I visited a third-party warehouse operator that wants a self-driving pallet truck, a low-lift pallet jack that can also be led by its handle. Its pickers lose hours walking full pallets to the dock. A picker will drive the truck under a pallet and send it off; it travels alone, sets the load down and drives out.

**Load.** 1,500 kg at a 600 mm load centre, on 1,000 x 1,200 mm pallets to EN 13698-2, entered from the 1,000 mm end. The fork openings reach 100 mm above the floor. Bottom boards cross both ends; the far one starts 1,105 mm in. Carry the pallet at least 90 mm clear of the floor.

**Travel.** At least 4.5 km/h, fully laden ramps of 6% and 10 m, and an emergency stop within 1 m on the level.

**Space.** Doorways are 1,200 mm wide and 2,300 mm high. The goods lift is 2,000 mm deep and takes 2,000 kg, truck and load together. It must turn within a 1.75 m radius.

**Site.** Dry, indoor concrete. Stacks move daily and the floor may not be cut or marked; the ceiling stays clear.

**Power.** 3.5 hours on a battery of at most 16 kg, which one person swaps by hand.

**Safety.** ISO 3691-4. No single fault may disable a stop, and no moving gap may trap a finger.

**Upkeep.** The operator's two fitters do all repairs. They want a worn drive tyre changed within an hour, with hand tools and a jack.

**Business.** 300 trucks a year, at about $12,000 each to the operator. We are a plate and sheet welding shop with a machine shop. Our mills take nothing longer than 500 mm, and 300 a year won't pay for press tools for sheet metal.

**Design reasoning**

**What the load does to the truck**

The pallet stops 255 mm behind the steering axis, so the load's centre lies at 855. The load axle stands at 1,254 with the forks low and 1,212 with them high.

- Drive wheel: at most 1,500 x (1 − 855/1,254) = 477 kg of payload. Adding the whole 335 kg truck as a safe bound gives 8.0 kN.
- Load wheels: 1,500 x 855/1,212 = 1,058 kg of payload, or 5.2 kN a fork.
- Lift: 1,500 kg and about 115 kg of forks and linkage need 15.8 kN.
- Ramp: 1,835 kg x 9.81 x (6% slope + 2% rolling) = 1,440 N.

**Choices that set the layout**

| Question | Taken | Rejected | Why |
|---|---|---|---|
| Finding its place | Camera 2 m up on a pole, reading ceiling stickers | Navigation laser; floor tape | Stacks move and the floor stays unmarked. A laser costs several times the camera, against a $12,000 price |
| Drive | Motor inside the wheel | Upright motor over the wheel | The upright motor takes the battery's place. Moving the 117 mm deep battery forward raises the turning radius from 1.57 to 1.69 m |
| Handle | Steers by wire | Handle on the wheel's yoke | A fixed handle would swing about while the truck drives itself |
| Lift | One 40 mm cylinder | Two of 28 mm | Same force, but twice the seals and hoses to buy and repair |
| Load wheels | Two in tandem per fork | One per fork | Each wheel carries half the load. Astride a 95 mm bottom board both stand on it, so the fork rises by nearly all its thickness, as with one wheel |

**Getting under the pallet**

The forks are 90 mm high and 640 over the outside. An 800 mm wide pallet would need a narrower frame. A tube across the heel stops the pallet where the front load wheels end 12 mm short of the far board.

Each fork is a bent 4.8 mm channel with two 12.7 mm liners, which carry the rocker's pivot.

**Lifting both ends together**

The fork frame rides on a parallelogram of 180 mm links. The lower pair is welded to one lever shaft, so both sides rise together. Its cranks push a rod along each fork, and the rod swings the rocker and its wheels down.

- Cylinder: 1,257 mm² x 14 MPa = 17.6 kN, against 15.8 needed.
- Rod: worst with the forks up, 5.2 kN x 123/28.5 = 22.4 kN of push. A 25.4 mm bar, 916 between pins, buckles at about 49 kN.
- Speed: 20 mm/s, so 120 mm takes 6 s. The pump's check valve holds the load, but a burst hose would drop it, so a hose-burst valve sits in the cylinder's port. It shuts at 4 l/min; lowering at the same 20 mm/s takes 1.5.

**A drive that fits under a battery**

A 900 W motor gives 2.87 N m. Through 24:1 at 95% that is 65 N m at the wheel, 195 at peak. The ramp asks 1,440 x 0.105 = 151 N m, which is a short overload. At 125 rpm the 210 mm wheel runs 4.95 km/h.

The wheel hangs on one leg, 68 mm beside its middle. With 8.0 kN the leg's 120 x 15.9 mm waist sees 8,000 x 68 / 5,040 = 108 MPa standing still, under a third of S355's yield. Side force in bends, shocks from floor joints and fatigue of its weld to the yoke plate have still to be worked out.

Turning the 94 mm wide tyre on the spot takes about 8,000 x 0.6 x 0.0235 = 113 N m. The steering motor gives 105 rated and 210 peak through its gearhead and a 100:20 gear pair.

Gear centres and bearing seats need milling, and the welded chassis is too long for our mills. They therefore sit in a separate 200 x 231 mm steering plate, screwed and dowelled under a ledge in the chassis.

**Stopping**

The spring-applied brake gives 12 x 24 = 288 N m, 2.5 times what the laden truck needs to stand on 6%. From full speed it takes 0.63 m, plus 0.14 m for each 0.1 s of reaction.

A scanner, a contact edge round the bumper and two stop buttons feed two separate channels, each with its own controller and relay. The guard round the ram leaves 27 mm over the raised frame, where ISO 13854 asks 25 for a finger.

**What each family is made of**

| Pieces | Material | Process and what it asks |
|---|---|---|
| Chassis, housings, brackets | S235 | Plasma or laser, bent, welded: flat plates, straight bends and plain rolled curves |
| Forks, links, yoke | S355 | The same; pivot bores reamed in line after welding |
| Pivot pins | 42CrMo4, C45 | Turned |
| Drive housing, wheel hubs, steering gears, lift cylinder | S355, C45, 42CrMo4, bronze | Turned; gear teeth hobbed |
| Rockers, handle's foot and knuckle | Cast steel | Investment cast; bores finished afterwards |
| Front cover | ABS | Vacuum-formed: one cheap tool, 2° draft |
| Head round the pole | HDPE | Rotationally moulded, hollow |
| Handle shells and grips | PA6-GF30 | Injection moulded; small tools for shapes held in the hand |
| Sensor box | Aluminium 5052 | Laser and bend |
| Tyres | Polyurethane rubber | Cured on grooved steel |

The main bought parts are the motors, wheel reducer, crossed-roller steering ring, power pack, battery, sprung casters, drives, sensors and computer.

**Leads through a turning wheel**

Six leads go down the steering ring's bore, across a 42 mm channel in the yoke plate and down outside the leg. Pins stop the steering at ±90°, so they can't wind up. The lift's hose passes through the rear wall to the cylinder.

**Building and repairing it**

1. Weld and ream the chassis, fork frame and lever.
2. Build the drive unit on the bench, raise it into the chassis and screw its plate fast from above.
3. Pin forks, links and cylinder while the sides are open.
4. Fit the pump and computer, then bolt on the housings.
5. Add handle, pole, bumper, cover and battery.

For a tyre, the fitter jacks the truck, steers the wheel across and takes out eight screws. Rim and tyre slide off, and the drive stays closed.

**Check against the brief**

The model that follows still lacks the changes I ask for below; all of them hold up its release.

| Target | Verdict |
|---|---|
| 1,500 kg at 600 mm | Lifting force not yet shown: 15.8 kN before friction, against 17.6, or 20.1 at the relief valve's 16 MPa; the linkage's friction has to be worked out, and strength of forks and frame to be tested |
| Pallet fit | Far board met, 12 mm clear. Entry and driving out missed over a near board thicker than 10 mm, and 22 is usual: the 90 mm forks rise with the wheels, and the 85 mm wheel on top of it then stands higher than the 100 mm opening. Wheels and lowered forks must shrink to 75 mm (75 + 22 = 97), with tips that slope down, as at 1,380 they rise 22 x 1,380/1,254 = 24. The push rods then lose over half their leverage on the rockers and push with 45 kN or more, too near buckling at 49, so their linkage must be laid out anew; the forks' strength and the climb have to be worked out |
| 90 mm off the floor | 110 now; 95 with 75 mm forks, if their new linkage keeps the 120 mm lift. Sag under load to be tested |
| 4.5 km/h | Met, 4.95 |
| 6% ramp | Peak torque suffices; motor heating over 10 m to be tested |
| Stop within 1 m | To be tested, for grip and reaction time |
| Doorways | Met, 1,000 wide with the pallet (842 without) and 2,006 high |
| Goods lift | Met, 1,770 long with pallet and 1,835 kg |
| 1.75 m turn | Met, 1.57 with forks low |
| 3.5 hours | 24 V x 60 Ah / 400 W = 3.6, but 400 W is an assumed mean: laden travel on the level takes 360 N x 1.375 m/s = 495 W at the wheel alone. The share of laden, empty and standing time has to be worked out, then the run tested |
| Battery | Met, 14 kg, lifted out by its handle |
| Tyre within an hour | To be tested |
| Single faults | Missed for the brake: the electrics have two channels, but there is only one brake. The wheel's hub needs a second, spring-applied and separately released, that stops the truck alone; as only 13 mm lie between wheel and leg, the leg must move out and the forks back, within the 180 mm that the turning radius has to spare. Its size and the leg's strength have to be worked out |
| Finger gaps | Missed at the handle's foot, which the knuckle meets when the handle is fully lowered, and under the forks, whose sides come down to 13 mm off the floor; 27 mm at the ram's guard. A rubber bellows from foot to arm must close the first gap over the knuckle's whole swing, and the shape of its folds has to be worked out; fork sides, liners and rocker hubs must stay 25 mm up, which also clears the near board, so the new linkage needs a higher rocker pivot |
| ISO 3691-4 | Assessment and the scanner's rating to be confirmed |
| $12,000 | Not costed: bought parts and shop hours have to be priced before release. Ceiling camera, single cylinder, cut plate and vacuum-formed cover serve it |

One point that stays open, and one trade-off I accept:

- At the crest of a 6% ramp the floor drops 9 to 11 mm under the casters, which follow only 8, so they hang free for a moment. The truck then stands on its drive wheel and the forks' wheels, 235 mm either side of the middle. Laden, even with its own weight all put over the steering axis, the common centre lies 1,500 x 855/1,835 = 699 mm back, and so 235 x 699/1,212 = 136 mm inside the tipping line, measured across the truck. Empty, the centre lies further forward, where that line runs closer in. The casters must therefore follow more than 11 mm down, and the empty truck's tipping has to be worked out.
- The forks carry no sensors, so a person must always pick the pallet up.

design.py (build123d, millimetres) builds the pieces and their assembly, and ends with product, the parts list, where each made piece names the folder of its shop programs. Its other words: bodies: what moves as one, the first standing still; joins: how the copies of a body hold; joints: a tree, each at 0 in the pose drawn; stops: copies that meet at the end of a range; loops: pins that close a linkage; couples: gears, screws, belts and cables; rolls: how it runs on the floor; springs: their two ends; cables: drawn only; order: each copy with the way it comes from, and how far; show: about six seconds of the product at work; along: threaded on before the wire is fixed; limbs: a latch, tab or flap that bends as part of its piece; carries: the load of its use; yearly: how many are made in a year; spec: the ratings, loads, sizes and flows of such a product; drives: what moves each axis; tools: tool points with their payload; unit: two parts of one bought reducer or screw. Part 1 of 6:

FILE: design.py
"""Autonomous pallet truck, 1500 kg. Origin on the floor under the steering axis; the forks point to +y."""

import functools
from math import acos, asin, atan2, cos, degrees, hypot, pi, radians, sin, sqrt, tan

from build123d import *


T2, T3, T5, T6, T8, T10, T13, T16, T19 = 1.9, 3.04, 4.76, 6.35, 7.94, 9.53, 12.7, 15.88, 19.05  # stock sheet and plate
TUBE_WALL = 3.175
PITCH = {3: 0.5, 4: 0.7, 5: 0.8, 6: 1, 8: 1.25, 10: 1.5, 12: 1.75, 16: 2}
CLEAR = {3: 3.4, 4: 4.5, 5: 5.5, 6: 6.6, 8: 9, 10: 11}
CLINCH = {4: 5.4, 5: 6.4, 6: 8.7}  # holes for self-clinching nuts
PANEL_HOLE = 22.3  # panel buttons to IEC 60947-5-1

# Base, skirt and side housings
NOSE_Y, BASE_LOW, BASE_TOP, SKIRT_TOP = -270, 66, 176, 284
BASE_RUN = [58, (18, 548), 8, (66, 110)]  # from the nose round the corner: straights and (angle, radius)
FLANK_ANGLE, SKIRT_SLANT = 6, 73
WING_Y, BACK_Y = -24, 142
BAND_BACK, SEAM = 154, 1  # the housings are bolted on and reach down past the lift's lower pivots, which lie open once they are off
SHOULDER_Z, BODY_TOP, SHOULDER_RUN = 380, 678, 122
BUMPER_Y, BUMPER_RUN, BUMPER_END = -302, [60, (16, 652), 6, (60, 142)], 267
BUMPER_Z, BUMPER_D, BUMPER_SCREW_Z = 61, 25.4, 85
CASTER_X, CASTER_Y, CASTER_CIRCLE, CASTER_D = 235, -162, 62, 74
CASTER_TRAIL, CASTER_PIVOT, CASTER_RISE, CASTER_DROP = 16, (-42, 58), 25, 8  # the wheel follows a change of grade of 14% up and 4% down
SCANNER_Y, SCANNER_Z, SCANNER_SCREW_X = -241, 135, 40

# Chassis
DECK_Z, DECK_BACK = 270, 104
DECK_TOP = DECK_Z + T16
WALL_Y = 77
WALL_BACK = WALL_Y + T19
LEDGE_TOP, STEER_PLATE_BACK, STEER_PLATE_GAP = DECK_TOP + T10, WALL_Y - 2, 3
STEER_PLATE_SCREWS, STEER_PLATE_DOWELS = ([(x, y) for x in (-80, 80) for y in rows] for rows in ((-48, 24), (-12,)))
RIB_W, RIB_WAIST, RIB_SCREW_IN, RIB_SCREW_Z = 32, 17, 19, (215, 350, 600)
WELL_X, WELL_FRONT, SHELF_Z = 134, -86, 345
BAY_X, CASTER_SEAT = WELL_X + T8, BASE_TOP - T16
PLATE_Y = WELL_FRONT - T5  # face of the controller plate
PLATE_SCREWS = [(x, z) for x in (-108, 108) for z in (304, 632)]
SHELF_SCREWS = [(x, y) for x in (-112, 112) for y in (-55, 15)]
SOCKET_AT = (45, -20)
PACK_X, PACK_Y, PACK_Z = 183, -30, 450
PACK_SCREWS = [(PACK_Y + s * 25, PACK_Z) for s in (-1, 1)]
COMPUTER_SCREWS = [(y, z) for y in (-55, 35) for z in (345, 465)]
CONVERTER_SCREWS = [(y, 530) for y in (-45, 25)]
HORN_AT = (-10, 595)
LIMITS_AT = [(34, 445), (34, 613)]  # forks down, forks up
GUIDE_X, LATCH_Z, LATCH_TRAVEL = 112, 660, 8

# Red cover
COVER_WALL, COVER_LOW, COVER_TOP, COVER_RIM, COVER_DRAFT = 3, 280, 681, WING_Y - 1, 2
HOOD_Y, HOOD_RADIUS, HOOD_AXIS = -277, 620, 700
HOOD_ROOT, HOOD_CORNER = (204, -33), (138, -247)
SNOUT_HALF, SNOUT_Y, SNOUT_LOW, SNOUT_TOP = 86, -284, 522, 634
WING_FACE, WING_SWEEP, HEM_FACE, WING_STEP = -44, 16, WING_Y - 9, 320
COVER_SCREW, COVER_TOP_SCREW = (304, 293), (157, -45)
CONSOLE_HALF, CONSOLE_FOOT, CONSOLE_SLOPE, OPENING_Z = 93, (-165, 633), 45, 627
CONSOLE_SCREWS = [(x, s) for x in (-77, 77) for s in (18, 48)]

# Forks and lift linkage
# The forks are 640 over the outside, for the 1000 x 1200 pallet of EN 13698-2; an 800 wide pallet takes the narrower frame.
FORK_X, FORK_W, FORK_TOP, FORK_DEPTH, FORK_BEND = 235, 170, 90, 55, 9
FORK_HEEL, FORK_FACE, FORK_END, FORK_TIP = 160, 230, 1330, 1380
LINER_X, HEEL_W, HEEL_H = FORK_W / 2 - T5 - T13, 34.925, 44.45
FRAME_Y, FRAME_TOP, FRAME_RIB_X, RAM_RIB_X = FORK_FACE - T16, 495, FORK_X + LINER_X - HEEL_W, 29
GUARD_X, GUARD_Y, FINGER_GAP = 60, 172, 27  # ISO 13854 asks 25 for a finger
BUFFER_DEEP, BUFFER_HIGH = 25.4, 50.8  # the pallet's stop
LIFT, LINK, LINK_RISE = 120, 180, 225
BOSS_W, SIDE_ROOM, SHIM, EAR_GAP = 21, 2.5, 2, 22  # each welded clevis has side room for the frames' scatter, and is shimmed to 0.5 a side
LINK_GAP, LINK_WAY, LINK_WINDOW = BOSS_W + 2 * SIDE_ROOM, 28, (318, 474)  # the window leaves 31 over and under the link at the ends of the lift
LINK_SWING = degrees(asin(LIFT / 2 / LINK))
LEVER_AT, CRANK_REACH = (185, 111), (-14, -39.5)
LINK_REACH = (-LINK * cos(radians(LINK_SWING)), LIFT / 2)
ANCHOR_AT = (LEVER_AT[0] + LINK_REACH[0], LEVER_AT[1] + LINK_REACH[1])
CRANK_AT = (LEVER_AT[0] + CRANK_REACH[0], LEVER_AT[1] + CRANK_REACH[1])
LOAD_WHEEL_D, LOAD_WHEEL_W, TANDEM = 85, 70, 104
ROCKER_AT, BOGIE_AT = (1089, 33), (1254, LOAD_WHEEL_D / 2)
EAR_AT, SIGHT_AT = (ROCKER_AT[0] - 2, CRANK_AT[1]), (ROCKER_AT[0] - 18, 66)
EYE_W, EYE_H, EYE_BACK, EYE_FRONT, ROD_D, ROD_GAP = 20.637, 25.4, 14, 35, 25.4, 22
BOGIE_X, ARM_X, ARM_W = 37, 47.5, 17
CYLINDER_AT, CYLINDER_PINS, BARREL_D, BARREL_TOP, RAM_D, PORT_Z = (132, 205), 265, 53, 210, 35, 33
LEVER_PIN_D, KEEPER_R, BOGIE_SWING = 22, 16, (-25, 70)

# Drive unit; its pieces lie about z, which is the truck's x
WHEEL_D, WHEEL_W, RIM_D, HUB_D = 210, 94, 183, 174
AXLE_Z = WHEEL_D / 2
LEG_OUT = -76
LEG_IN = LEG_OUT + T16
YOKE_Z, CHANNEL_Z, CHANNEL_W = 216, 220, 42
YOKE_R, YOKE_WAIST = 98, 60  # beside the lift cylinder the yoke sweeps no wider than this, and passes it by 7
GEAR_Z, GEAR_W, MODULE, GEAR_TEETH, PINION_TEETH, BACKLASH = YOKE_Z + T16, 16, 2, 100, 20, 0.12
RING_Z, RING_H, RING_BORE, RING_D = 247, 22, 80, 165  # crossed-roller ring RU124X
RING_TOP = RING_Z + RING_H
PINION_Y = -MODULE * (GEAR_TEETH + PINION_TEETH) / 2
STEER_STOP_R, STEER_STOP_ANGLE = 90, 45
SEAT_8, SEAT_10, DOWEL_OVER = 7.97, 9.97, 0.01  # reamed under size for dowel pins ISO 8734, which are ground to m6
SEAT_6 = 6.02  # H12 for spring pins ISO 8752
REDUCTION = 24

# Tiller; its pieces lie about the hinge, z along the arm
TILLER_Y, TILLER_Z, TILLER_LEAN, TILLER_DOWN = -207, 675, 8, 80
COLUMN_W, COLUMN_TOP, SWIVEL_TOP, FOOT_Z, FOOT_T = 76.2, 599, 617, 638, 7
SWIVEL_STOP_R, SWIVEL_STOP_SEAT, SWIVEL_FLANGE, COLUMN_WAY = 34, 14, 12, 410
LUG_IN, LUG_OUT, KNUCKLE_R = 42, 55, 29
ARM_Y, ARM_WIDE, ARM_DEEP, ARM_FROM, ARM_TO, NECK_Z = 20, 57.15, 44.45, 70, 298, 243
ARM_FRONT, ARM_REAR = ARM_Y - ARM_DEEP / 2, ARM_Y + ARM_DEEP / 2
GRIP_Y, GRIP_Z, HEAD_HALF, SHELL_WALL = 2, 435, 33, 2.5
SHELL_SCREWS = [(s * x, z) for s in (-1, 1) for x, z in ((62, 312), (102, 340))]
CROWN_SCREWS = [(-21.5, 460), (21.5, 460)]
LOOP_SCREWS = [(s * x, z) for s in (-1, 1) for x, z in ((72, 284), (150, 386), (96, 432))]
NECK_SCREWS, SPINE_SCREWS = ([(-14, z), (14, z)] for z in (257, 288))
THROTTLE_EARS = [(-23.5, -11), (23.5, -11)]
KEY_Z, BOARD_Y, BOARD_Z = (321, 385), -4, 350
TILLER_BOARD_HOLES = [(x, z) for x in (-16, 16) for z in (-44, 44)]
ROCKER_SWITCH_AT = (72, 350)
BELLY_TRAVEL, BELLY_SEAT = 4, 480

# Pole and head
POLE_Y, POLE_D, POLE_TOP = 86, 69.85, 1812
POLE_PLATE_TOP = BODY_TOP - T5
POLE_FOOT = POLE_PLATE_TOP + T13
POLE_BOLTS = [(x, y) for x in (-46, 46) for y in (-27, 50)]
SCREEN_Z, SCREEN_TURN, SCREEN_BACK = 1398, 10, -68
SCREEN_SCREWS = [(y, z) for y in (-60, 5) for z in (-62, 62)]
CLAMP_SCREWS = [(y, z) for y in (-53, 53) for z in (-37, 37)]
COLLAR_Z, COLLAR_D, EYE_Z, EYE_ANGLE = 1535, 175, 1774, 34
BOX_Z, BOX_X, BOX_Y, BOX_H = 1820, 51, 78, 138
BOX_SCREWS = [(s * y, z) for s in (-1, 1) for y, z in ((52, 17), (37, 70), (52, 123))]
BEACON_Y = -18
LAMP_HALF, LAMP_DIP, FRONT_LAMP, REAR_LAMP = 42, 58, (80, 37), (90, 55)  # reach from the wall, height in the box
LAMP_BRACKET_Z, VISOR_Z, VISOR_REACH, VISOR_DROP, VISOR_HALF, VISOR_DIP = 48, 110, 68, 9, 35, 31

# Units on the controller plate (x, z)
INVERTER_AT, STEER_DRIVE_AT, CONTACTOR_AT, FUSE_AT, BRANCH_FUSES_AT, SAFETY_BOARD_AT = (-86, 398), (-84, 540), (84, 352), (86, 415), (86, 444), (52, 543)
INVERTER_HOLES = [(x, z) for x in (-36, 36) for z in (-68, 68)]
STEER_DRIVE_HOLES = [(0, -48), (0, 48)]
CONTACTOR_HOLES = [(-33, 0), (33, 0)]
FUSE_HOLES = [(-38, 0), (38, 0)]
SAFETY_BOARD_HOLES = [(s * x, z) for s in (-1, 1) for x, z in ((74, -74), (63, 0), (74, 74))] + [(0, -74), (0, 74)]

X, Y, Z = Vector(1, 0, 0), Vector(0, 1, 0), Vector(0, 0, 1)
SIDES = (1, -1)
CUT, KEEP = Mode.SUBTRACT, Mode.INTERSECT


# ---------------------------------------------------------------- sketches and features
def at(x=0, y=0, z=0, axis=Z, across=None):
    """A place whose own z points along axis."""
    axis = Vector(axis)
    return Plane((x, y, z), across or (Y if abs(axis.X) > 0.99 * axis.length else X - axis * (axis.X / axis.length**2)), axis).location


def ring(count, diameter, start=0):
    return [(diameter / 2 * cos(radians(start + 360 * k / count)), diameter / 2 * sin(radians(start + 360 * k / count))) for k in range(count)]


def outline(corners):
    """A face from its corners (x, y) or (x, y, radius)."""
    points, ends = [Vector(*c[:2]) for c in corners], []
    for k, (corner, p) in enumerate(zip(corners, points)):
        a, b = (points[k - 1] - p).normalized(), (points[(k + 1) % len(points)] - p).normalized()
        r, half = corner[2] if len(corner) > 2 else 0, acos(max(-1, min(1, a.dot(b)))) / 2
        ends.append((p + a * (r / tan(half)), p + (a + b).normalized() * (r / sin(half) - r), p + b * (r / tan(half))) if r else (p, None, p))
    edges = []
    for (first, mid, last), following in zip(ends, ends[1:] + ends[:1]):
        if mid is not None:
            edges.append(Edge.make_three_point_arc(first, mid, last))
        if (following[0] - last).length > 1e-6:
            edges.append(Edge.make_line(last, following[0]))
    return Face(Wire(edges))


def mirrored(half):
    """The corners of an outline that is symmetric about x = 0."""
    return half + [(-c[0], *c[1:]) for c in half[::-1] if c[0]]


def symmetric(half):
    """A turned profile that is the same above and below z = 0."""
    return half + [(c[0], -c[1], *c[2:]) for c in half[::-1]]


def oblong(x0, x1, y0, y1, r=0):
    return outline([(x0, y0, r), (x1, y0, r), (x1, y1, r), (x0, y1, r)])


def disc(d, x=0, y=0):
    return Face(Wire.make_circle(d / 2, Plane((x, y, 0))))


def belt(circles):
    """The face inside a belt round circles (x, y, radius), listed anticlockwise."""
    normals = [atan2(b[1] - a[1], b[0] - a[0]) - acos((a[2] - b[2]) / hypot(b[0] - a[0], b[1] - a[1])) for a, b in zip(circles, circles[1:] + circles[:1])]
    on = lambda c, t: Vector(c[0] + c[2] * cos(t), c[1] + c[2] * sin(t))
    edges = []
    for k, c in enumerate(circles):
        start, end = normals[k - 1], normals[k]
        edges += [Edge.make_three_point_arc(on(c, start), on(c, start + (end - start) % (2 * pi) / 2), on(c, end)), Edge.make_line(on(c, end), on(circles[(k + 1) % len(circles)], end))]
    return Face(Wire(edges))


def course(start, heading, run, left=0):
    """Edges that follow a run of straights and (angle, radius) bends, at a distance to its left."""
    way = lambda a: Vector(cos(radians(a)), sin(radians(a)))
    p, edges = Vector(*start) + way(heading + 90) * left, []
    for step in run:
        if isinstance(step, tuple):
            r = step[1] * (1 if step[0] > 0 else -1) - left
            centre = p + way(heading + 90) * r
            mid, end = (centre + way(heading - 90 + step[0] * f) * r for f in (0.5, 1))
            edges.append(Edge.make_three_point_arc(p, mid, end))
            heading += step[0]
        else:
            end = p + way(heading) * step
            edges.append(Edge.make_line(p, end))
        p = end
    return edges


def strip(start, heading, run, thickness, left=0):
    """The section of a bent sheet that lies to the left of its run."""
    a, b = course(start, heading, run, left), course(start, heading, run, left + thickness)
    return Face(Wire([*a, Edge.make_line(a[-1] @ 1, b[-1] @ 1), *b[::-1], Edge.make_line(b[0] @ 0, a[0] @ 0)]))


def folded(corners, thickness, radius):
    """The section of a sheet left of the line through corners, bent to one inside radius."""
    legs = [Vector(*b) - Vector(*a) for a, b in zip(corners, corners[1:])]
    headings = [degrees(atan2(v.Y, v.X)) for v in legs]
    run = [legs[0].length]
    for before, after, leg in zip(headings, headings[1:], legs[1:]):
        turn = (after - before + 180) % 360 - 180
        r = radius + thickness * (turn > 0)
        setback = r * tan(radians(abs(turn) / 2))
        run[-1] -= setback
        run += [(turn, r), leg.length - setback]
    return strip(corners[0], headings[0], run, thickness)


def pad(plane, face, start, end, mode=Mode.ADD):
    """Extrudes a sketch on a plane, from one height above it to another."""
    extrude(plane.offset(start) * face, amount=end - start, dir=plane.z_dir, mode=mode)


def shrunk(face, by):
    return Face(face.outer_wire().offset_2d(-by, Kind.INTERSECTION)) if by else face


def drafted(plane, face, length, draft=1):
    """A sketch on a plane, drawn out with draft."""
    return Solid.make_loft([(plane * face).outer_wire(), (plane.offset(length) * shrunk(face, length * tan(radians(draft)))).outer_wire()], True)


def peg(place, d, length, draft=0.6):
    """A boss or core pin that is d across at its place, and widens along its z."""
    return Solid.make_cone(d / 2, d / 2 + length * tan(radians(draft)), length, Plane(place))


def spin(profile, place=Location(), mode=Mode.ADD):
    """Revolves a profile of (radius, height) corners about the z of a place."""
    revolve(place * (Plane.XZ * outline(profile)), Axis.Z.located(place), mode=mode)


def holes(places, d, depth, over=0):
    """Holes that go in against the z of each place."""
    with Locations(*[p * Pos(Z=(over - depth) / 2) for p in places]):
        Cylinder(d / 2, depth + over, mode=CUT)


def tapped(places, size, depth):
    """Blind threads, drilled two pitches deeper."""
    holes(places, size, depth)
    holes(places, round(size - PITCH[size], 1), depth + 2 * PITCH[size])


def sunk(places, size, depth):
    """Clearance holes, countersunk for ISO 10642."""
    for place in places:
        spin([(0, 0), (1.12 * size, 0), (CLEAR[size] / 2, CLEAR[size] / 2 - 1.12 * size), (CLEAR[size] / 2, -depth), (0, -depth)], place, CUT)


def creases(part):
    """The sharp inside edges."""
    faces = {}
    for face in part.faces():
        for edge in face.edges():
            faces.setdefault(edge, []).append(face.normal_at(edge @ 0.5))
    return [edge for edge, (a, *others) in faces.items() for b in others if a.dot(b) < 0.98 and part.is_inside(edge @ 0.5 + (a - b).normalized() * 0.3)]


def sleeve(outside, bore, start, end):
    with BuildPart() as part:
        spin([(bore / 2, start), (outside / 2, start), (outside / 2, end), (bore / 2, end)])
    return part.part


def flat(points, z):
    return [at(x, y, z) for x, y in points]


def under(points, z):
    return [at(x, y, z, -Z) for x, y in points]


def lateral(points, x, way=1):
    return [at(x, y, z, X * way) for y, z in points]


def frontal(points, y, way=-1):
    return [at(x, y, z, Y * way) for x, z in points]


def shifted(points, by):
    return [(a + by[0], b + by[1]) for a, b in points]


TOP, SIDE = Plane.XY, Plane.YZ
FRONT = Plane.XZ  # heights on it run toward -y

# ---------------------------------------------------------------- places that follow from the sizes
CORNER_END = course((0, NOSE_Y), 0, BASE_RUN)[-1] @ 1
flank_x = lambda y: CORNER_END.X + (y - CORNER_END.Y) * tan(radians(FLANK_ANGLE))
FLANK_BACK, FLANK_IN = Vector(sin(radians(FLANK_ANGLE)), cos(radians(FLANK_ANGLE))), Vector(-cos(radians(FLANK_ANGLE)), sin(radians(FLANK_ANGLE)))
SHOULDER_ANGLE = degrees(atan2(SHOULDER_RUN, BODY_TOP - SHOULDER_Z))
KNEE_Z = SHOULDER_Z - 1  # where flank and shoulder meet inside
inside_x = lambda y, z: flank_x(y) - (T5 + max(0, z - KNEE_Z) * tan(radians(SHOULDER_ANGLE))) / FLANK_BACK.Y


def round_base(end_y):
    """Start, heading and run of the base's outer face, from one flank round the nose to the other."""
    half = BASE_RUN[1:] + [(end_y - CORNER_END.Y) / FLANK_BACK.Y]
    return (-flank_x(end_y), end_y), FLANK_ANGLE - 90, half[::-1] + [2 * BASE_RUN[0]] + half


def round_bumper(end):
    """Start, heading and run of the bumper's middle line, whose straight ends have this length."""
    half = BUMPER_RUN[1:] + [end]
    last = course((0, BUMPER_Y), 0, BUMPER_RUN + [end])[-1]
    return (-(last @ 1).X, (last @ 1).Y), -degrees(atan2((last % 1).Y, (last % 1).X)), half[::-1] + [2 * BUMPER_RUN[0]] + half


def on_flank(side, y, z):
    """A place on the outer face of a flank or of its sloping shoulder."""
    slope = radians(SHOULDER_ANGLE) if z > SHOULDER_Z else 0
    out = -FLANK_IN * cos(slope) + Z * sin(slope)
    x = flank_x(y) - (z - SHOULDER_Z) * tan(slope) / FLANK_BACK.Y
    return at(side * x, y, z, (side * out.X, out.Y, out.Z), (FLANK_BACK.X, side * FLANK_BACK.Y, 0))


def on_bow(side, x, z):
    """A place on the curved front of the base."""
    radius = BASE_RUN[1][1]
    turn = asin((x - BASE_RUN[0]) / radius)
    return at(side * x, NOSE_Y + radius * (1 - cos(turn)), z, (side * sin(turn), -cos(turn), 0), (cos(turn), side * sin(turn), 0))


BUMPER_SCREWS = [p for s in SIDES for p in (on_bow(s, 128, BUMPER_SCREW_Z), on_flank(s, -120, BUMPER_SCREW_Z), on_flank(s, 119, BUMPER_SCREW_Z))]
STOP_BUTTONS = [on_flank(s, 16, 610) for s in SIDES]
MODE_SWITCH, START_BUTTON, RESET_BUTTON = (on_flank(1, 22, z) for z in (543, 500, 457))
SPEAKER, KEY_SWITCH, GROMMET = on_flank(-1, 32, 470), on_flank(-1, 12, 332), on_flank(-1, 110, 114)
TOP_SCREW = at(-155, 35, BODY_TOP)
SPEAKER_HOLES = [(x, y) for x in (-33, 33) for y in (-33, 33)]
CASTERS = [Location((s * CASTER_X, CASTER_Y, 0), (0, 0, 180)) for s in SIDES]
CONSOLE = Plane((0, *CONSOLE_FOOT), X, (0, -sin(radians(CONSOLE_SLOPE)), cos(radians(CONSOLE_SLOPE))))
COVER_ROOF = Plane((0, COVER_RIM, COVER_TOP), X, (0, -sin(radians(COVER_DRAFT)), cos(radians(COVER_DRAFT))))
ROOF_SCREWS = [COVER_ROOF.location * Pos(s * COVER_TOP_SCREW[0], COVER_TOP_SCREW[1] - COVER_RIM) for s in SIDES]
AXLE = at(0, 0, AXLE_Z, X)
SWIVEL = Location((0, TILLER_Y, 0))
TILLER = Location((0, TILLER_Y, TILLER_Z), (TILLER_LEAN, 0, 0))
POLE = Location((0, POLE_Y, 0))
SCREEN = Location((0, POLE_Y, SCREEN_Z), (0, 0, SCREEN_TURN))
BOX = Location((0, POLE_Y, BOX_Z))
EYES = [at(s * POLE_D / 2 * cos(radians(EYE_ANGLE)), -POLE_D / 2 * sin(radians(EYE_ANGLE)), EYE_Z, (s * cos(radians(EYE_ANGLE)), -sin(radians(EYE_ANGLE)), 0)) for s in SIDES]


# ---------------------------------------------------------------- base, housings and cover
def make_base_band():
    with BuildPart() as band:
        pad(TOP, strip(*round_base(BACK_Y), T8), BASE_LOW, BASE_TOP)
        for s in SIDES:  # steps for the housings
            pad(Plane(on_flank(s, WING_Y, BAND_BACK)), oblong(*sorted((-s * SEAM, s * 200)), 0, 40, 2), -T8 - 1, 1, CUT)
        pad(FRONT, oblong(-26, 26, 84, 157, 3), -NOSE_Y - 10, -NOSE_Y + 1, CUT)  # scanner window
        holes(frontal([(s * SCANNER_SCREW_X, SCANNER_Z) for s in SIDES], NOSE_Y), CLEAR[6], 10)
        holes(BUMPER_SCREWS, CLEAR[6], 10, 1)
        holes([GROMMET], 12, 10)
    return band.part


def make_skirt():
    start, corner = (0, NOSE_Y + 2), [(6, 900), 6, (SKIRT_SLANT - 6, 44)]
    tip = course(start, 0, corner)[-1] @ 1
    slant = (WING_Y - tip.Y - 12 * (1 - cos(radians(SKIRT_SLANT)))) / sin(radians(SKIRT_SLANT))
    root = course(start, 0, corner + [slant, (-SKIRT_SLANT, 12)])[-1] @ 1
    end = flank_x(WING_Y) - T5 - 2
    half = corner[1:] + [slant, (-SKIRT_SLANT, 12), end - root.X]
    with BuildPart() as skirt:
        pad(TOP, strip((-end, WING_Y), 0, half[::-1] + [(12, 900)] + half, T5), BASE_TOP, SKIRT_TOP)
        for s in SIDES:  # ears for the cover's screws
            pad(FRONT, outline([(s * (end - 32), SKIRT_TOP), (s * end, SKIRT_TOP), (s * end, 310, 3), (s * (end - 32), 310, 8)]), -WING_Y - T5, -WING_Y)
        holes(frontal([(s * COVER_SCREW[0], COVER_SCREW[1]) for s in SIDES], WING_Y), CLINCH[6], T5)
    return skirt.part


def side_housing(side):
    """Flank, sloping shoulder and top in one sheet; its edges run square through the two bends."""
    section = Plane((flank_x(BACK_Y), BACK_Y, 0), FLANK_IN, FLANK_IN.cross(Z))
    skew, length, knee, crown = tan(radians(FLANK_ANGLE)), (BACK_Y - WING_Y) / FLANK_BACK.Y, 26, 26
    slope, low = radians(SHOULDER_ANGLE), BAND_BACK + SEAM
    cut_knee, cut_crown = (knee + T5) * tan(slope / 2), (crown + T5) * tan(pi / 4 - slope / 2)
    run = [SHOULDER_Z - low - cut_knee, (-SHOULDER_ANGLE, knee + T5), SHOULDER_RUN / sin(slope) - cut_knee - cut_crown, (SHOULDER_ANGLE - 90, crown + T5)]
    joints = [e @ 1 for e in course((0, low), 90, run)]
    toward = 1 if section.z_dir.Y < 0 else -1
    world = lambda p, u: section.from_local_coords((p.X, p.Y, toward * u))
    spans = [(joints[1].X * skew, length), (joints[3].X * skew, length + joints[2].X * skew)]
    sheet = lambda corners, inward: extrude(Face(Wire.make_polygon(corners)), amount=T5, dir=inward)
    with BuildPart() as housing:
        foot = Vector(0, low)
        sheet([world(foot, 0), world(foot, length), world(joints[0], spans[0][1]), world(joints[0], spans[0][0])], FLANK_IN)
        sheet([world(joints[1], spans[0][0]), world(joints[1], spans[0][1]), world(joints[2], spans[1][1]), world(joints[2], spans[1][0])], FLANK_IN * cos(slope) - Z * sin(slope))
        sheet([world(joints[3], spans[1][0]), world(joints[3], spans[1][1]), (WELL_X, WING_Y, BODY_TOP), (WELL_X, BACK_Y, BODY_TOP)], -Z)
        for start, heading, bend, span in ((joints[0], 90, run[1], spans[0]), (joints[2], 90 - SHOULDER_ANGLE, run[3], spans[1])):
            pad(section, strip((start.X, start.Y), heading, [bend], -T5), *sorted(toward * u for u in span))
        if side < 0:
            mirror(about=Plane.YZ, mode=Mode.REPLACE)
        holes([STOP_BUTTONS[side < 0]], PANEL_HOLE, T5)
        if side > 0:
            holes([START_BUTTON, RESET_BUTTON], PANEL_HOLE, T5)
            holes([MODE_SWITCH], 16.2, T5)
            holes([on_flank(1, 17, 331) * Pos(*p) for p in ring(3, 22, 0)] + [on_flank(1, y, 303) for y in (6, 22)], 6, T5)
        else:
            holes([SPEAKER], 56, T5)
            holes([SPEAKER * Pos(*p) for p in SPEAKER_HOLES], 4, T5)
            holes([KEY_SWITCH], PANEL_HOLE, T5)
            holes([TOP_SCREW], 6, T5)
            holes([on_flank(-1, y, 301) for y in (6, 24)], 5, T5)
            holes([on_flank(-1, 52, 302)], 11, T5)
    return housing.part


def make_left_housing():
    return side_housing(1)


def make_right_housing():
    return side_housing(-1)


HOUSING_SCREWS = [(s * (inside_x(WALL_BACK, z) - RIB_SCREW_IN), z) for s in SIDES for z in RIB_SCREW_Z]


def make_housing_rib():
    """Tacked inside its housing on the chassis, stitch-welded, and screwed to the back of the rear wall. Its waist leaves a finger's room beside the upper link."""
    low, high = RIB_SCREW_Z[0] - 20, RIB_SCREW_Z[-1] + 20
    edge = lambda z, inward, r=0: (inside_x(WALL_BACK, z) - inward, z, r)
    with BuildPart() as rib:
        pad(FRONT, outline([edge(low, 0.1), edge(KNEE_Z, 0.1, 27), edge(high, 0.1), edge(high, RIB_W, 5), edge(high - 45, RIB_W, 10), edge(high - 80, RIB_WAIST, 10),
                            edge(KNEE_Z + (RIB_W - RIB_WAIST) / tan(radians(SHOULDER_ANGLE)) * FLANK_BACK.Y, RIB_WAIST, 27), edge(low, RIB_W, 5)]), -T6 / 2, T6 / 2)
        holes(frontal([p for p in HOUSING_SCREWS if p[0] > 0], -T6 / 2), CLEAR[8], T6)
    return rib.part


@functools.cache
def cover_body(inset):
    """The red cover as a solid, less inset all round. It runs on below its hem and behind its rim, as the forming tool does."""
    low, high, back, flank = COVER_LOW - 10, COVER_TOP + 20, COVER_RIM + 8, flank_x(WING_Y) + 1
    bow = lambda z: (HOOD_Y + HOOD_RADIUS - sqrt((HOOD_RADIUS - inset) ** 2 - (z - low) ** 2), z)
    along = (Vector(*HOOD_CORNER) - Vector(*HOOD_ROOT)).normalized()
    cheek = lambda y: HOOD_ROOT[0] + ((y - HOOD_ROOT[1]) * along.X + inset) / along.Y
    shoulder = radians(SHOULDER_ANGLE + 0.6)
    with BuildPart() as hood:
        with BuildSketch(SIDE):
            with BuildLine():
                Spline(*[bow(low + (high - low) * k / 10) for k in range(11)])
                Polyline(bow(high), (HOOD_AXIS, high), (HOOD_AXIS, low), bow(low))
            make_face()
        revolve(axis=Axis((0, HOOD_AXIS, 0), Z))
        pad(TOP, outline(mirrored([(cheek(-300), -300), (cheek(0), 0)])), low - 1, high + 1, KEEP)
        fillet([e for e in hood.edges() if e.bounding_box().size.Z > 300 and abs(e.center().X) > 100 and e.center().Y < -100], 30 - inset)
        split(bisect_by=COVER_ROOF.offset(-inset), keep=Keep.BOTTOM)
        fillet([e for e in hood.faces().sort_by(Axis.Z)[-1].edges() if e.center().Y < -1], 12 - inset)
    with BuildPart() as snout:
        for y in (-100, SNOUT_Y + inset):
            half = SNOUT_HALF - inset + (y - SNOUT_Y) * tan(radians(COVER_DRAFT))
            with BuildSketch(FRONT.offset(-y)):
                with BuildLine():
                    Polyline((-half, SNOUT_LOW), (-half, high), (half, high), (half, SNOUT_LOW))
                    ThreePointArc((-half, SNOUT_LOW), (0, SNOUT_LOW - half), (half, SNOUT_LOW))
                make_face()
        loft(ruled=True)
        fillet([e for e in snout.faces().sort_by(Axis.Y)[0].edges() if e.center().Z < high - 1], 48 - inset)
        split(bisect_by=Plane((0, TILLER_Y, SNOUT_TOP), X, COVER_ROOF.z_dir).offset(-inset), keep=Keep.BOTTOM)
        fillet([e for e in snout.faces().sort_by(Axis.Z)[-1].edges() if e.center().Y < -101], 8 - inset)
    with BuildPart() as wing:
        for y in (back, -120):
            less = inset / FLANK_BACK.Y + (COVER_RIM - y) * tan(radians(FLANK_ANGLE))
            edge = lambda z: flank - (z - SHOULDER_Z) * tan(shoulder) - less / cos(shoulder)
            with BuildSketch(FRONT.offset(-y)):
                add(outline([(125, low), (flank - less, low), (flank - less, SHOULDER_Z - less * tan(shoulder / 2)), (edge(high), high), (125, high)]))
        loft(ruled=True)
        split(bisect_by=COVER_ROOF.offset(-inset), keep=Keep.BOTTOM)
        fillet([e for e in wing.edges() if e.bounding_box().size.Y > 20 and e.center().Z > low + 1 and e.center().X > 126], 24 - inset)
        split(bisect_by=Plane((flank, WING_FACE, 0), z_dir=(-sin(radians(WING_SWEEP)), cos(radians(WING_SWEEP)), 0)).offset(inset))
        step = WING_STEP + 0.5 * inset
        pad(SIDE, outline([(HEM_FACE + inset, low - 1), (HEM_FACE + inset, step, 8 + inset), (HEM_FACE + inset - 100, step + 72), (HEM_FACE + inset - 100, low - 1)]), 0, 400, CUT)
        facing_front = [e for f in wing.faces() if f.normal_at().Y < -0.5 for e in f.edges()]
        fillet([e for e in dict.fromkeys(facing_front) if (facing_front.count(e) == 1 or e.center().Z > WING_STEP + 10) and e.center().Z > low + 1 and e.center().X > 126], 10 - inset)
        mirror(about=SIDE)
    with BuildPart() as body:
        add([hood.part, wing.part, snout.part])
        split(bisect_by=FRONT.offset(-back))
        fillet(creases(body.part), 8 + inset)
    return body.part


def cover_opening():
    """Seen from above: the way for tiller, console and battery."""
    return outline(mirrored([(0, TILLER_Y - 54), (54, TILLER_Y - 54, 53), (54, -172, 7), (CONSOLE_HALF + 2, -172, 7), (CONSOLE_HALF + 2, -85, 7), (WELL_X - 1, -85, 7), (WELL_X - 1, COVER_RIM + 24)])[1:])


def make_cover():
    with BuildPart() as cover:
        add(cover_body(0))
        add(cover_body(COVER_WALL), mode=CUT)
        pad(TOP, oblong(-400, 400, -300, COVER_RIM), COVER_LOW, COVER_TOP + 5, KEEP)
        pad(TOP, cover_opening(), OPENING_Z, COVER_TOP + 5, CUT)
        holes(frontal([(s * COVER_SCREW[0], COVER_SCREW[1]) for s in SIDES], HEM_FACE), 7, COVER_WALL + 1, 1)
        holes(ROOF_SCREWS, 7, COVER_WALL + 1, 1)
    return cover.part


# ---------------------------------------------------------------- forks
FLANK_LOW = [(FORK_HEEL, FORK_TOP - FORK_DEPTH), (900, FORK_TOP - FORK_DEPTH, 60), (1010, 13, 60), (1185, 13, 60), (FORK_END, 32)]
NOSE_R = 43


def make_fork():
    half, tongue = FORK_W / 2, FORK_W / 2 - FORK_BEND - T5 - 1
    with BuildPart() as fork:
        pad(FRONT, folded([(half, 0), (half, FORK_TOP), (-half, FORK_TOP), (-half, 0)], T5, FORK_BEND), -FORK_END, -FORK_HEEL)
        pad(SIDE, outline([(FORK_HEEL, -1), *FLANK_LOW, (FORK_END, -1)]), -half, half, CUT)
        with BuildSketch(TOP.offset(FORK_TOP - T5)) as tip:
            add(oblong(-half + 1, half - 1, FORK_END - 60, FORK_TIP - 1, NOSE_R - 1))
            add(oblong(-tongue, tongue, FORK_END, FORK_TIP), mode=KEEP)
        extrude(tip.sketch, amount=T5)
        reach = TANDEM / 2 + LOAD_WHEEL_D / 2 - 2
        for window in (oblong(-50, 50, BOGIE_AT[0] - reach, BOGIE_AT[0] + reach, 10), oblong(-LINK_WAY, LINK_WAY, ROCKER_AT[0] - 32, ROCKER_AT[0] + 26, 8)):
            pad(TOP, window, FORK_TOP - T5, FORK_TOP, CUT)
        pad(TOP, oblong(-half, half, FORK_HEEL, FRAME_Y), FORK_TOP - T5 - FORK_BEND - 1, FORK_TOP, CUT)  # room for the lever
        pad(TOP, oblong(-LINK_WAY, LINK_WAY, FORK_HEEL, FRAME_Y + 7, 4), FORK_TOP - T5, FORK_TOP, CUT)  # and for its crank
        holes(lateral([ROCKER_AT], half), 26, FORK_W)  # the reamer and the 23 bushes pass
        holes(lateral([SIGHT_AT], half), 12, FORK_W)  # sight hole to the rod's eye
    return fork.part


def make_fork_nose():
    half = FORK_W / 2
    with BuildPart() as nose:
        pad(TOP, folded([(half, FORK_END), (half, FORK_TIP), (-half, FORK_TIP), (-half, FORK_END)], T5, NOSE_R - T5), FLANK_LOW[-1][1], FORK_TOP - T5)
    return nose.part


# ---------------------------------------------------------------- tiller head; its halves part at GRIP_Y, the rear one is side 1
GRIP_ROWS = [(14, 254, 33, 34, 46), (45, 270, 32, 32, 42), (76, 289, 33, 31, 37), (106, 309, 36, 30, 30), (131, 331, 50, 30, 23), (146, 358, 73, 31, 18), (150, 386, 93, 32, 16),
             (143, 410, 122, 32, 16), (124, 425, 158, 32, 16), (96, 432, 172, 31, 16), (62, GRIP_Z, 180, 30, 15)]  # x, z, heading, width, depth of the rear half
GRIP_FRONT, GRIP_WALL, GRIP_TIP, NECK_HALF, NECK_Y = 14.5, 3, 67, 37, (-14, 51)
HEAD_LOW, SHOULDER_TOP, TOWER_HALF, TOWER_TOP, WING_FRONT, WING_REAR = 272, 484, 27, 512, -12, 44
HEAD_FACE = [(-27, 452), (-27, 425, 200), (-19, 320, 300), (-16, HEAD_LOW)]  # (y, z)
HEAD_CROWN = [(GRIP_Y, SHOULDER_TOP), (-16, 472, 20), (-22, 453)]  # under the belly pad
GRIP_WEB = [(48, 283), (114, 325), (107, 352, 6), (54, 319, 6)]
GUIDE_Z = 471


def parting(side):
    """The plane on which a half stands; a sketch (x, z) on it is turned by facing()."""
    return Plane((0, GRIP_Y, 0), X, Y * side)


def facing(side, corners):
    return outline([(c[0], -side * c[1], *c[2:]) for c in corners])


def pegs(side, points, d, start=0):
    return [peg(at(x, GRIP_Y + side * start, z, Y * side), d, 70) for x, z in points]


def pilots(points, d, y, depth):
    """Holes in a front half for screws that cut their own thread."""
    add([peg(at(x, y, z, -Y), d + 0.15, depth, -0.6) for x, z in points], mode=CUT)


def arm_way(side):
    depth = ARM_REAR - GRIP_Y if side > 0 else GRIP_Y - ARM_FRONT + 0.1
    half = ARM_WIDE / 2 + 0.1
    with BuildPart() as way:
        pad(TOP, outline(mirrored([(half + (depth + 1) * tan(radians(0.6)), GRIP_Y - side), (half, GRIP_Y + side * depth, 2)])), 200, ARM_TO + 1)
    return way.part


def sinks(side, wings, rims, arm):
    """The counterbores of a rear half: over the grips' web, on the parting and on the arm."""
    return pegs(side, wings, 7.2, 6) + pegs(side, rims, 7.2, 3) + pegs(side, arm, 10.2, ARM_REAR + 3 - GRIP_Y) if side > 0 else []


@functools.cache
def grip_body(side, inset):
    """One half of both grips and their neck as a solid, less inset all round."""
    with BuildPart() as grip:
        for x, z, heading, width, depth in GRIP_ROWS:
            half, deep = width / 2 - inset, (depth if side > 0 else GRIP_FRONT) - inset
            with BuildSketch(Plane((x, GRIP_Y, z), Y * side, (cos(radians(heading)), 0, sin(radians(heading))))):
                add(outline([(0, -half), (deep, 0.03 * deep - half, 13.5 - inset), (deep, half - 0.03 * deep, 13.5 - inset), (0, half)]))
        loft()
        mirror(about=SIDE)
        pad(TOP, outline(mirrored([(NECK_HALF - inset, GRIP_Y), (NECK_HALF - 1 - inset, NECK_Y[side > 0] - side * inset, 10 - inset)])), 230, 285)
        seat = [(200, NECK_Z), (200, 470), (GRIP_TIP, 470), (GRIP_TIP, 395), (116, 369), (128.4, 336.8), (33.2, 275.3), (33.2, HEAD_LOW - 0.3)]
        add(drafted(parting(side), shrunk(facing(side, mirrored(seat)), inset), 55), mode=KEEP)
    return grip.part


def grip(side):
    with BuildPart() as room:
        add(grip_body(side, GRIP_WALL))
        add(pegs(side, LOOP_SCREWS, 11 if side > 0 else 7.5) + (pegs(side, NECK_SCREWS, 15, ARM_REAR - GRIP_Y) if side > 0 else []), mode=CUT)
    with BuildPart() as half:
        add(grip_body(side, 0))
        add([room.part, arm_way(side), *sinks(side, [], LOOP_SCREWS, NECK_SCREWS)], mode=CUT)
        if side > 0:
            for s in SIDES:  # webs that the shells clamp
                pad(FRONT, outline([(s * c[0], *c[1:]) for c in GRIP_WEB]), -GRIP_Y - 3, -GRIP_Y)
            holes(frontal(LOOP_SCREWS + SHELL_SCREWS, GRIP_Y), 4, 3)
            holes(frontal(NECK_SCREWS, ARM_REAR), CLEAR[5], 3)
        else:
            pilots(LOOP_SCREWS, 2.8, GRIP_Y, 11.5)
    return half.part


def make_front_grip():
    return grip(-1)


def make_rear_grip():
    return grip(1)


@functools.cache
def head_body(side, inset):
    """One half of the head's spine, tower and wings as a solid, less inset all round."""
    plane, depth = parting(side), WING_REAR - GRIP_Y if side > 0 else GRIP_Y - WING_FRONT
    sketch = lambda corners, less=0: shrunk(facing(side, mirrored(corners)), inset + less)
    back = [(48, 260), (60, 310, 60), (64, 470, 60), (55, 520)]
    with BuildPart() as tower:
        add(drafted(plane, sketch([(TOWER_HALF, 440), (TOWER_HALF, TOWER_TOP, 10)]), 70))
        pad(SIDE, shrunk(outline([(-20, 430), (-7, 504, 10), (5.5, 520), *back[:1:-1], (63, 430)]), inset), -40, 40, KEEP)
    with BuildPart() as head:
        add(drafted(plane, sketch([(HEAD_HALF, 260), (HEAD_HALF, SHOULDER_TOP)]), 70))
        crown = [(GRIP_Y, 520), (-40, 260)] if side > 0 else [(20, SHOULDER_TOP + 12), *HEAD_CROWN[1:], *HEAD_FACE[:3], (-15.25, 260)]
        pad(SIDE, shrunk(outline(back + crown), inset), -40, 40, KEEP)
        add(tower.part)
        wing, chamfered = [(20, 255), (133, 325), (116, 367, 14), (20, 394)], [(20, 255), (124, 322), (110, 356, 10), (20, 381)]
        loft([plane * sketch(wing), plane.offset(depth - 11) * sketch(wing, (depth - 11) * tan(radians(1.5))), plane.offset(depth - inset) * sketch(chamfered)], ruled=True)
        add(drafted(plane, sketch([(32.9, HEAD_LOW), (32.9, 275.6), (140, 344.7), (140, 530)]), 70), mode=KEEP)
    return head.part


def head_ways(side):
    """Notches in a shell's rim: for the arm, the throttle's shaft, the belly plunger and the grips' webs."""
    with BuildPart() as ways:
        add(arm_way(side))
        pad(SIDE, disc(8.8, GRIP_Y, GRIP_Z), -40, 40)
        add(drafted(parting(side), facing(side, mirrored([(10.4, GUIDE_Z - 2), (10.4, 520)])), 6.3))
        for s in SIDES if side > 0 else ():
            pad(FRONT, shrunk(outline([(s * c[0], *c[1:]) for c in GRIP_WEB]), -0.4), -GRIP_Y - 3, -GRIP_Y)
    return ways.part


def shell(side):
    mounts = shifted(TILLER_BOARD_HOLES, (0, BOARD_Z)) + shifted(THROTTLE_EARS, (0, GRIP_Z))
    with BuildPart() as room:
        add(head_body(side, SHELL_WALL))
        add(pegs(side, SHELL_SCREWS + CROWN_SCREWS, 11 if side > 0 else 7.5), mode=CUT)
        add(pegs(side, SPINE_SCREWS, 15, ARM_REAR - GRIP_Y) if side > 0 else pegs(side, mounts, 6.2, GRIP_Y - BOARD_Y), mode=CUT)
        pad(SIDE, outline([(GRIP_Y, GUIDE_Z + 0.1), (GRIP_Y + side * 70, GUIDE_Z - 0.6), (GRIP_Y + side * 70, GUIDE_Z + 2.5), (GRIP_Y, GUIDE_Z + 1.8)]), -40, 40, CUT)  # guide and stop of the belly plunger
    with BuildPart() as half:
        add(head_body(side, 0))
        add([room.part, head_ways(side), *sinks(side, SHELL_SCREWS, CROWN_SCREWS, SPINE_SCREWS)], mode=CUT)
        if side > 0:
            holes(frontal(SHELL_SCREWS + CROWN_SCREWS, GRIP_Y), 4, 6)
            holes(frontal(SPINE_SCREWS, ARM_REAR), CLEAR[5], 3)
            for s in SIDES:
                with Locations(at(s * ROCKER_SWITCH_AT[0], WING_REAR, ROCKER_SWITCH_AT[1], Y)):
                    Box(19.2, 13, 10, mode=CUT)
        else:
            pilots(SHELL_SCREWS, 2.8, GRIP_Y, 11.5)
            pilots(CROWN_SCREWS, 2.8, GRIP_Y, 18)
            pilots(mounts[:4:2], 2.3, BOARD_Y, 11.5)
            pilots(mounts[1:4:2] + mounts[4:], 2.3, BOARD_Y, 18)
            holes(frontal([(0, z) for z in KEY_Z], -40), 5.6, 30)
    return half.part


def make_front_shell():
    return shell(-1)


def make_rear_shell():
    return shell(1)


KEY_HALF, KEY_ROOT, KEY_FACE = 14, 8, (-21, -26)


def make_key_strip():
    face = lambda by, top: outline([(HEAD_FACE[0][0] - by, top), *[(y - by, *rest) for y, *rest in HEAD_FACE[1:3]], (HEAD_FACE[3][0] - by, HEAD_LOW), (0, HEAD_LOW), (0, top)])
    key = lambda z, more=0, root=0: oblong(-KEY_HALF - more, KEY_HALF + more, z - KEY_HALF - root, z + KEY_HALF + more, 1 + more / 2)
    with BuildPart() as keys:
        pad(SIDE, face(3, 451), -26, 26)
        pad(FRONT, outline(mirrored([(22, 277, 12), (26, 451)])), 0, 40, KEEP)
        pad(FRONT, oblong(-10, 10, KEY_Z[0] - 7, KEY_Z[0] + 12, 4), 15, 24)  # horn key
        with BuildPart(mode=CUT):  # seams across the strip
            for z in (412, 438):
                pad(FRONT, oblong(-30, 30, z - 0.6, z + 0.6), 0, 40)
            pad(SIDE, face(2, 460), -31, 31, CUT)
        pad(SIDE, face(0, 460), -30, 30, CUT)
        with BuildPart(mode=CUT):  # each key is a tongue, free on three sides and underneath
            for z in KEY_Z:
                pad(FRONT, key(z, 0.8, KEY_ROOT + 0.8), 0, 40)
            with BuildPart(mode=CUT):
                for z in KEY_Z:
                    pad(FRONT, key(z, 0, KEY_ROOT + 9), 0, 40)
                pad(SIDE, face(1.5, 460), -30, 30, CUT)
        for z, y in zip(KEY_Z, KEY_FACE):
            pad(FRONT, disc(4.6, 0, z), -BOARD_Y + 5.7, -y + 0.5)  # 0.6 clear of the board's switch
    return keys.part


PAD_LOW, PAD_PINS = 457, [(-5, GRIP_Y), (5, GRIP_Y)]
PAD_HEM = [(-60, PAD_LOW), (-24, PAD_LOW), (-17, 478, 20), (GRIP_Y, SHOULDER_TOP + 5.5, 20), (70, SHOULDER_TOP + 5.5), (70, 430), (-60, 430)]


def pad_body(inset):
    with BuildPart() as body:
        pad(SIDE, shrunk(outline([(-35, 440), (-34, 480, 40), (-28, 505, 26), (2, 523, 36), (42 + 9 * inset, 521), (44 + 9 * inset, 440)]), inset), -40, 40)
        pad(FRONT, shrunk(outline(mirrored([(HEAD_HALF + 0.5, 440), (HEAD_HALF - 1, 519, 14), (0, 524, 100)])), inset), -70, 40, KEEP)
    return body.part


def make_belly_pad():
    with BuildPart() as room:
        add(pad_body(SHELL_WALL))
        add([peg(p, 3.8, 25) for p in flat(PAD_PINS, 504)], mode=CUT)  # pins in the plunger
    with BuildPart() as belly:
        add(pad_body(0))
        add(room.part, mode=CUT)
        pad(SIDE, outline(PAD_HEM), -40, 40, CUT)
    return belly.part

def make_belly_plunger():
    with BuildPart() as plunger:
        pad(TOP, oblong(-10, 10, GRIP_Y - 6, GRIP_Y + 6), GUIDE_Z, 514)
        pad(TOP, oblong(-14, 14, GRIP_Y - 8, GRIP_Y + 8), GUIDE_Z - 3, GUIDE_Z)
        holes(under([(0, GRIP_Y)], GUIDE_Z - 3), 8.6, BELLY_SEAT - GUIDE_Z + 3)
        holes(flat(PAD_PINS, 514), 4.4, 10)  # epoxy fills the room round the pad's pins
    return plunger.part


def throttle_body(inset):
    """About the z of its shaft, from the face at the shell; y is up."""
    fin = lambda z, half, low, top: TOP.offset(z) * shrunk(outline(mirrored([(half, low, 3), (half, low + 9, 3), (0, top, 20)])), inset)
    with BuildPart() as body:
        spin([(0, 0), (27 - inset, 0), (26.7 - inset, 12, 14 - inset), (19 - 0.7 * inset, 32 - inset, 3), (0, 32 - inset)])
        loft([fin(0, 33, 7, 29.5), fin(30 - inset, 27, 8, 22)])
    return body.part


def make_throttle():
    with BuildPart() as throttle:
        add(throttle_body(0))
        add(throttle_body(2.2), mode=CUT)
        add(peg(at(), 12.8, 31))
        add(peg(at(z=22, axis=-Z), 8.4, 22, 1), mode=CUT)
        with BuildSketch(TOP.offset(22)) as seat:
            Circle(4.06)
            add(oblong(-5, 5, 3.06, 5), mode=CUT)
        extrude(seat.sketch, amount=7, mode=CUT)
        sunk([at(z=32)], 3, 3)
    return throttle.part


# ---------------------------------------------------------------- head on the pole
KNIGHT_NECK = [(1580, -64, 63, 64), (1615, -59, 63, 61), (1655, -53, 64, 57), (1700, -50, 65, 54), (1745, -56, 64, 52), (1780, -59, 59, 50), (1803, -53, 52, 47), (BOX_Z + 3, -43, 43, 43)]  # z, y0, y1, half width
KNIGHT_MUZZLE = [(0, 80, 86), (45, 80, 82), (80, 71, 68), (106, 65, 61), (129, 56, 50)]  # along it, width, depth
KNIGHT_WALL, KNIGHT_TOP, POLE_WAY = 3.5, BOX_Z - 1, POLE_D + 0.6


@functools.cache
def knight_body(inset):
    root, dip = Vector(0, -16, 1770), radians(34)
    along = Vector(0, -cos(dip), -sin(dip))
    with BuildPart() as muzzle:
        loft([Plane(root + along * (d - inset * (d > 120)), X, along) * oblong(inset - w / 2, w / 2 - inset, inset - h / 2, h / 2 - inset, 0.42 * h - inset) for d, w, h in KNIGHT_MUZZLE])
        fillet(muzzle.faces().sort_by(Axis(root, along))[-1].edges(), 16 - inset)
    with BuildPart() as body:
        loft([Pos(0, (y0 + y1) / 2, z) * Face(Wire(Edge.make_ellipse(half - inset, (y1 - y0) / 2 + 0.01 - inset))) for z, y0, y1, half in KNIGHT_NECK])
        for s in SIDES:  # hollow cheeks that run out in the mane's crease
            pad(Plane((0, 0, 0), (s * 0.92, -0.39, 0), (-0.39, -s * 0.92, 0)), disc(900 + 2 * inset, 450 + 46, 1685), -80, 80, CUT)
        add(muzzle.part)
        low, rim = COLLAR_Z + inset, COLLAR_D / 2 - inset
        spin([(0, low), (rim, low, 6 - inset), (rim, 1578 - 0.6 * inset, 6 - inset), (68 - 0.45 * inset, 1588 - 0.9 * inset, 8 + inset), (52 - 1.5 * inset, 1606), (0, 1606)])
        split(bisect_by=TOP.offset(KNIGHT_TOP - inset), keep=Keep.BOTTOM)
        fillet(body.faces().sort_by(Axis.Z)[-1].edges(), 5 - inset)
    return body.part


def make_knight():
    with BuildPart() as knight:
        add(knight_body(0))
        add(knight_body(KNIGHT_WALL), mode=CUT)
        pad(Plane(at(0, -33.4, 1734.2, (0, 0.88, -0.47))), disc(64.7), -6, 6, CUT)  # the wall runs on evenly behind the throat
        holes([at(z=KNIGHT_TOP), at(z=COLLAR_Z, axis=-Z)], POLE_WAY, KNIGHT_WALL + 1)
        holes([p * Pos(Z=30) for p in EYES], 10.2, 27)
    return knight.part


# ---------------------------------------------------------------- chassis
CHEEK_X, CHEEK_Y, STEP_Y = FORK_X - T16 / 2, WING_Y + T5 + 1, -6
ANCHORS = [ANCHOR_AT, (ANCHOR_AT[0], ANCHOR_AT[1] + LINK_RISE)]
LINK_AT = (LEVER_AT[0], LEVER_AT[1] + LINK_RISE)
RAM_AT = (CYLINDER_AT[0], CYLINDER_AT[1] + CYLINDER_PINS)
RING_SCREWS, INNER_RING_SCREWS = ring(10, 148), ring(10, 97)
SEAT_TOP = RING_TOP + 4
GEARMOTOR_SCREWS = [(x, PINION_Y + y) for x in (-24, 24) for y in (-24, 24)]
STEER_PIN = ring(1, 2 * STEER_STOP_R, STEER_STOP_ANGLE)[0]
STEER_STOPS = [ring(1, 2 * STEER_STOP_R, STEER_STOP_ANGLE + s * (90 + 2 * degrees(asin(5 / STEER_STOP_R))))[0] for s in SIDES]
SWIVEL_SCREWS = [(x, y) for x in (-29, 29) for y in (-29, 29)]
HOSE_WAY, LIMIT_WAYS, EDGE_WAY, LOOM_WAYS = (170, PACK_Z), [(LIMITS_AT[0][0], z) for z in (478, 580)], (-295, 114), [(54, 315), (54, 492)]
LIMIT_SCREWS = [point for switch in LIMITS_AT for point in shifted([(-14, 0), (14, 0)], switch)]
GUARD_SCREWS = [(s * (GUARD_X + 12), z) for s in SIDES for z in (520, 635)]
DECK_WAYS, POLE_LEADS = [at(0, -205, BASE_TOP), at(-75, -205, DECK_TOP)], at(0, POLE_Y - 20, POLE_PLATE_TOP)
KEEPERS, LEVER_KEEPERS = ring(2, 2 * KEEPER_R), ring(3, 2 * KEEPER_R, -60)[:2]  # screws in the flanges of the pivot pins


def make_caster_deck():
    rim = course(*round_base(STEP_Y - 1), T8 + 0.1)
    with BuildPart() as deck:
        pad(TOP, Face(Wire([*rim, Edge.make_line(rim[-1] @ 1, rim[0] @ 0)])), CASTER_SEAT, BASE_TOP)
        pad(TOP, disc(320), CASTER_SEAT, BASE_TOP, CUT)  # the drive unit turns in here
        pad(TOP, oblong(-95, 95, -182, 0, 10), CASTER_SEAT, BASE_TOP, CUT)  # steered across, the wheel slides off its hub in here
        holes([c * Pos(x, y, BASE_TOP) for c in CASTERS for x, y in ring(6, CASTER_CIRCLE, 7)], CLEAR[6], T16)
        holes(DECK_WAYS[:1], 30, T16)  # leads of scanner and contact edge
    return deck.part


def make_rear_wall():
    top, arch = POLE_PLATE_TOP - 2, FORK_X + LINK_WAY
    edge = lambda z, r: (inside_x(WALL_Y, z) - (T8 - T5) / FLANK_BACK.Y - 0.1, z, r)  # it meets the band, and stands 3 clear of the housings
    with BuildPart() as wall:
        pad(FRONT, outline(mirrored([(CHEEK_X + 0.3, DECK_TOP), (CHEEK_X + 0.3, DECK_Z), (arch, DECK_Z, 10), (arch, BASE_LOW, 3), edge(BASE_LOW, 3), edge(KNEE_Z, 27), edge(top, 28),
                                     (WELL_X + 0.3, top), (WELL_X + 0.3, POLE_PLATE_TOP - T16)])), -WALL_BACK, -WALL_Y)
        for s in SIDES:  # windows for the upper links
            pad(FRONT, oblong(s * FORK_X - LINK_WAY, s * FORK_X + LINK_WAY, *LINK_WINDOW, 5), -WALL_BACK, -WALL_Y, CUT)
        holes(frontal([HOSE_WAY], WALL_Y), 30, T19)
        holes(frontal([*LIMIT_WAYS, EDGE_WAY], WALL_Y), 12, T19)
        tapped(frontal(LIMIT_SCREWS, WALL_BACK, 1), 4, 10)
        holes(frontal(GUARD_SCREWS, WALL_BACK, 1), 6, T19)
        holes(frontal(HOUSING_SCREWS, WALL_BACK, 1), 8, T19)
    return wall.part
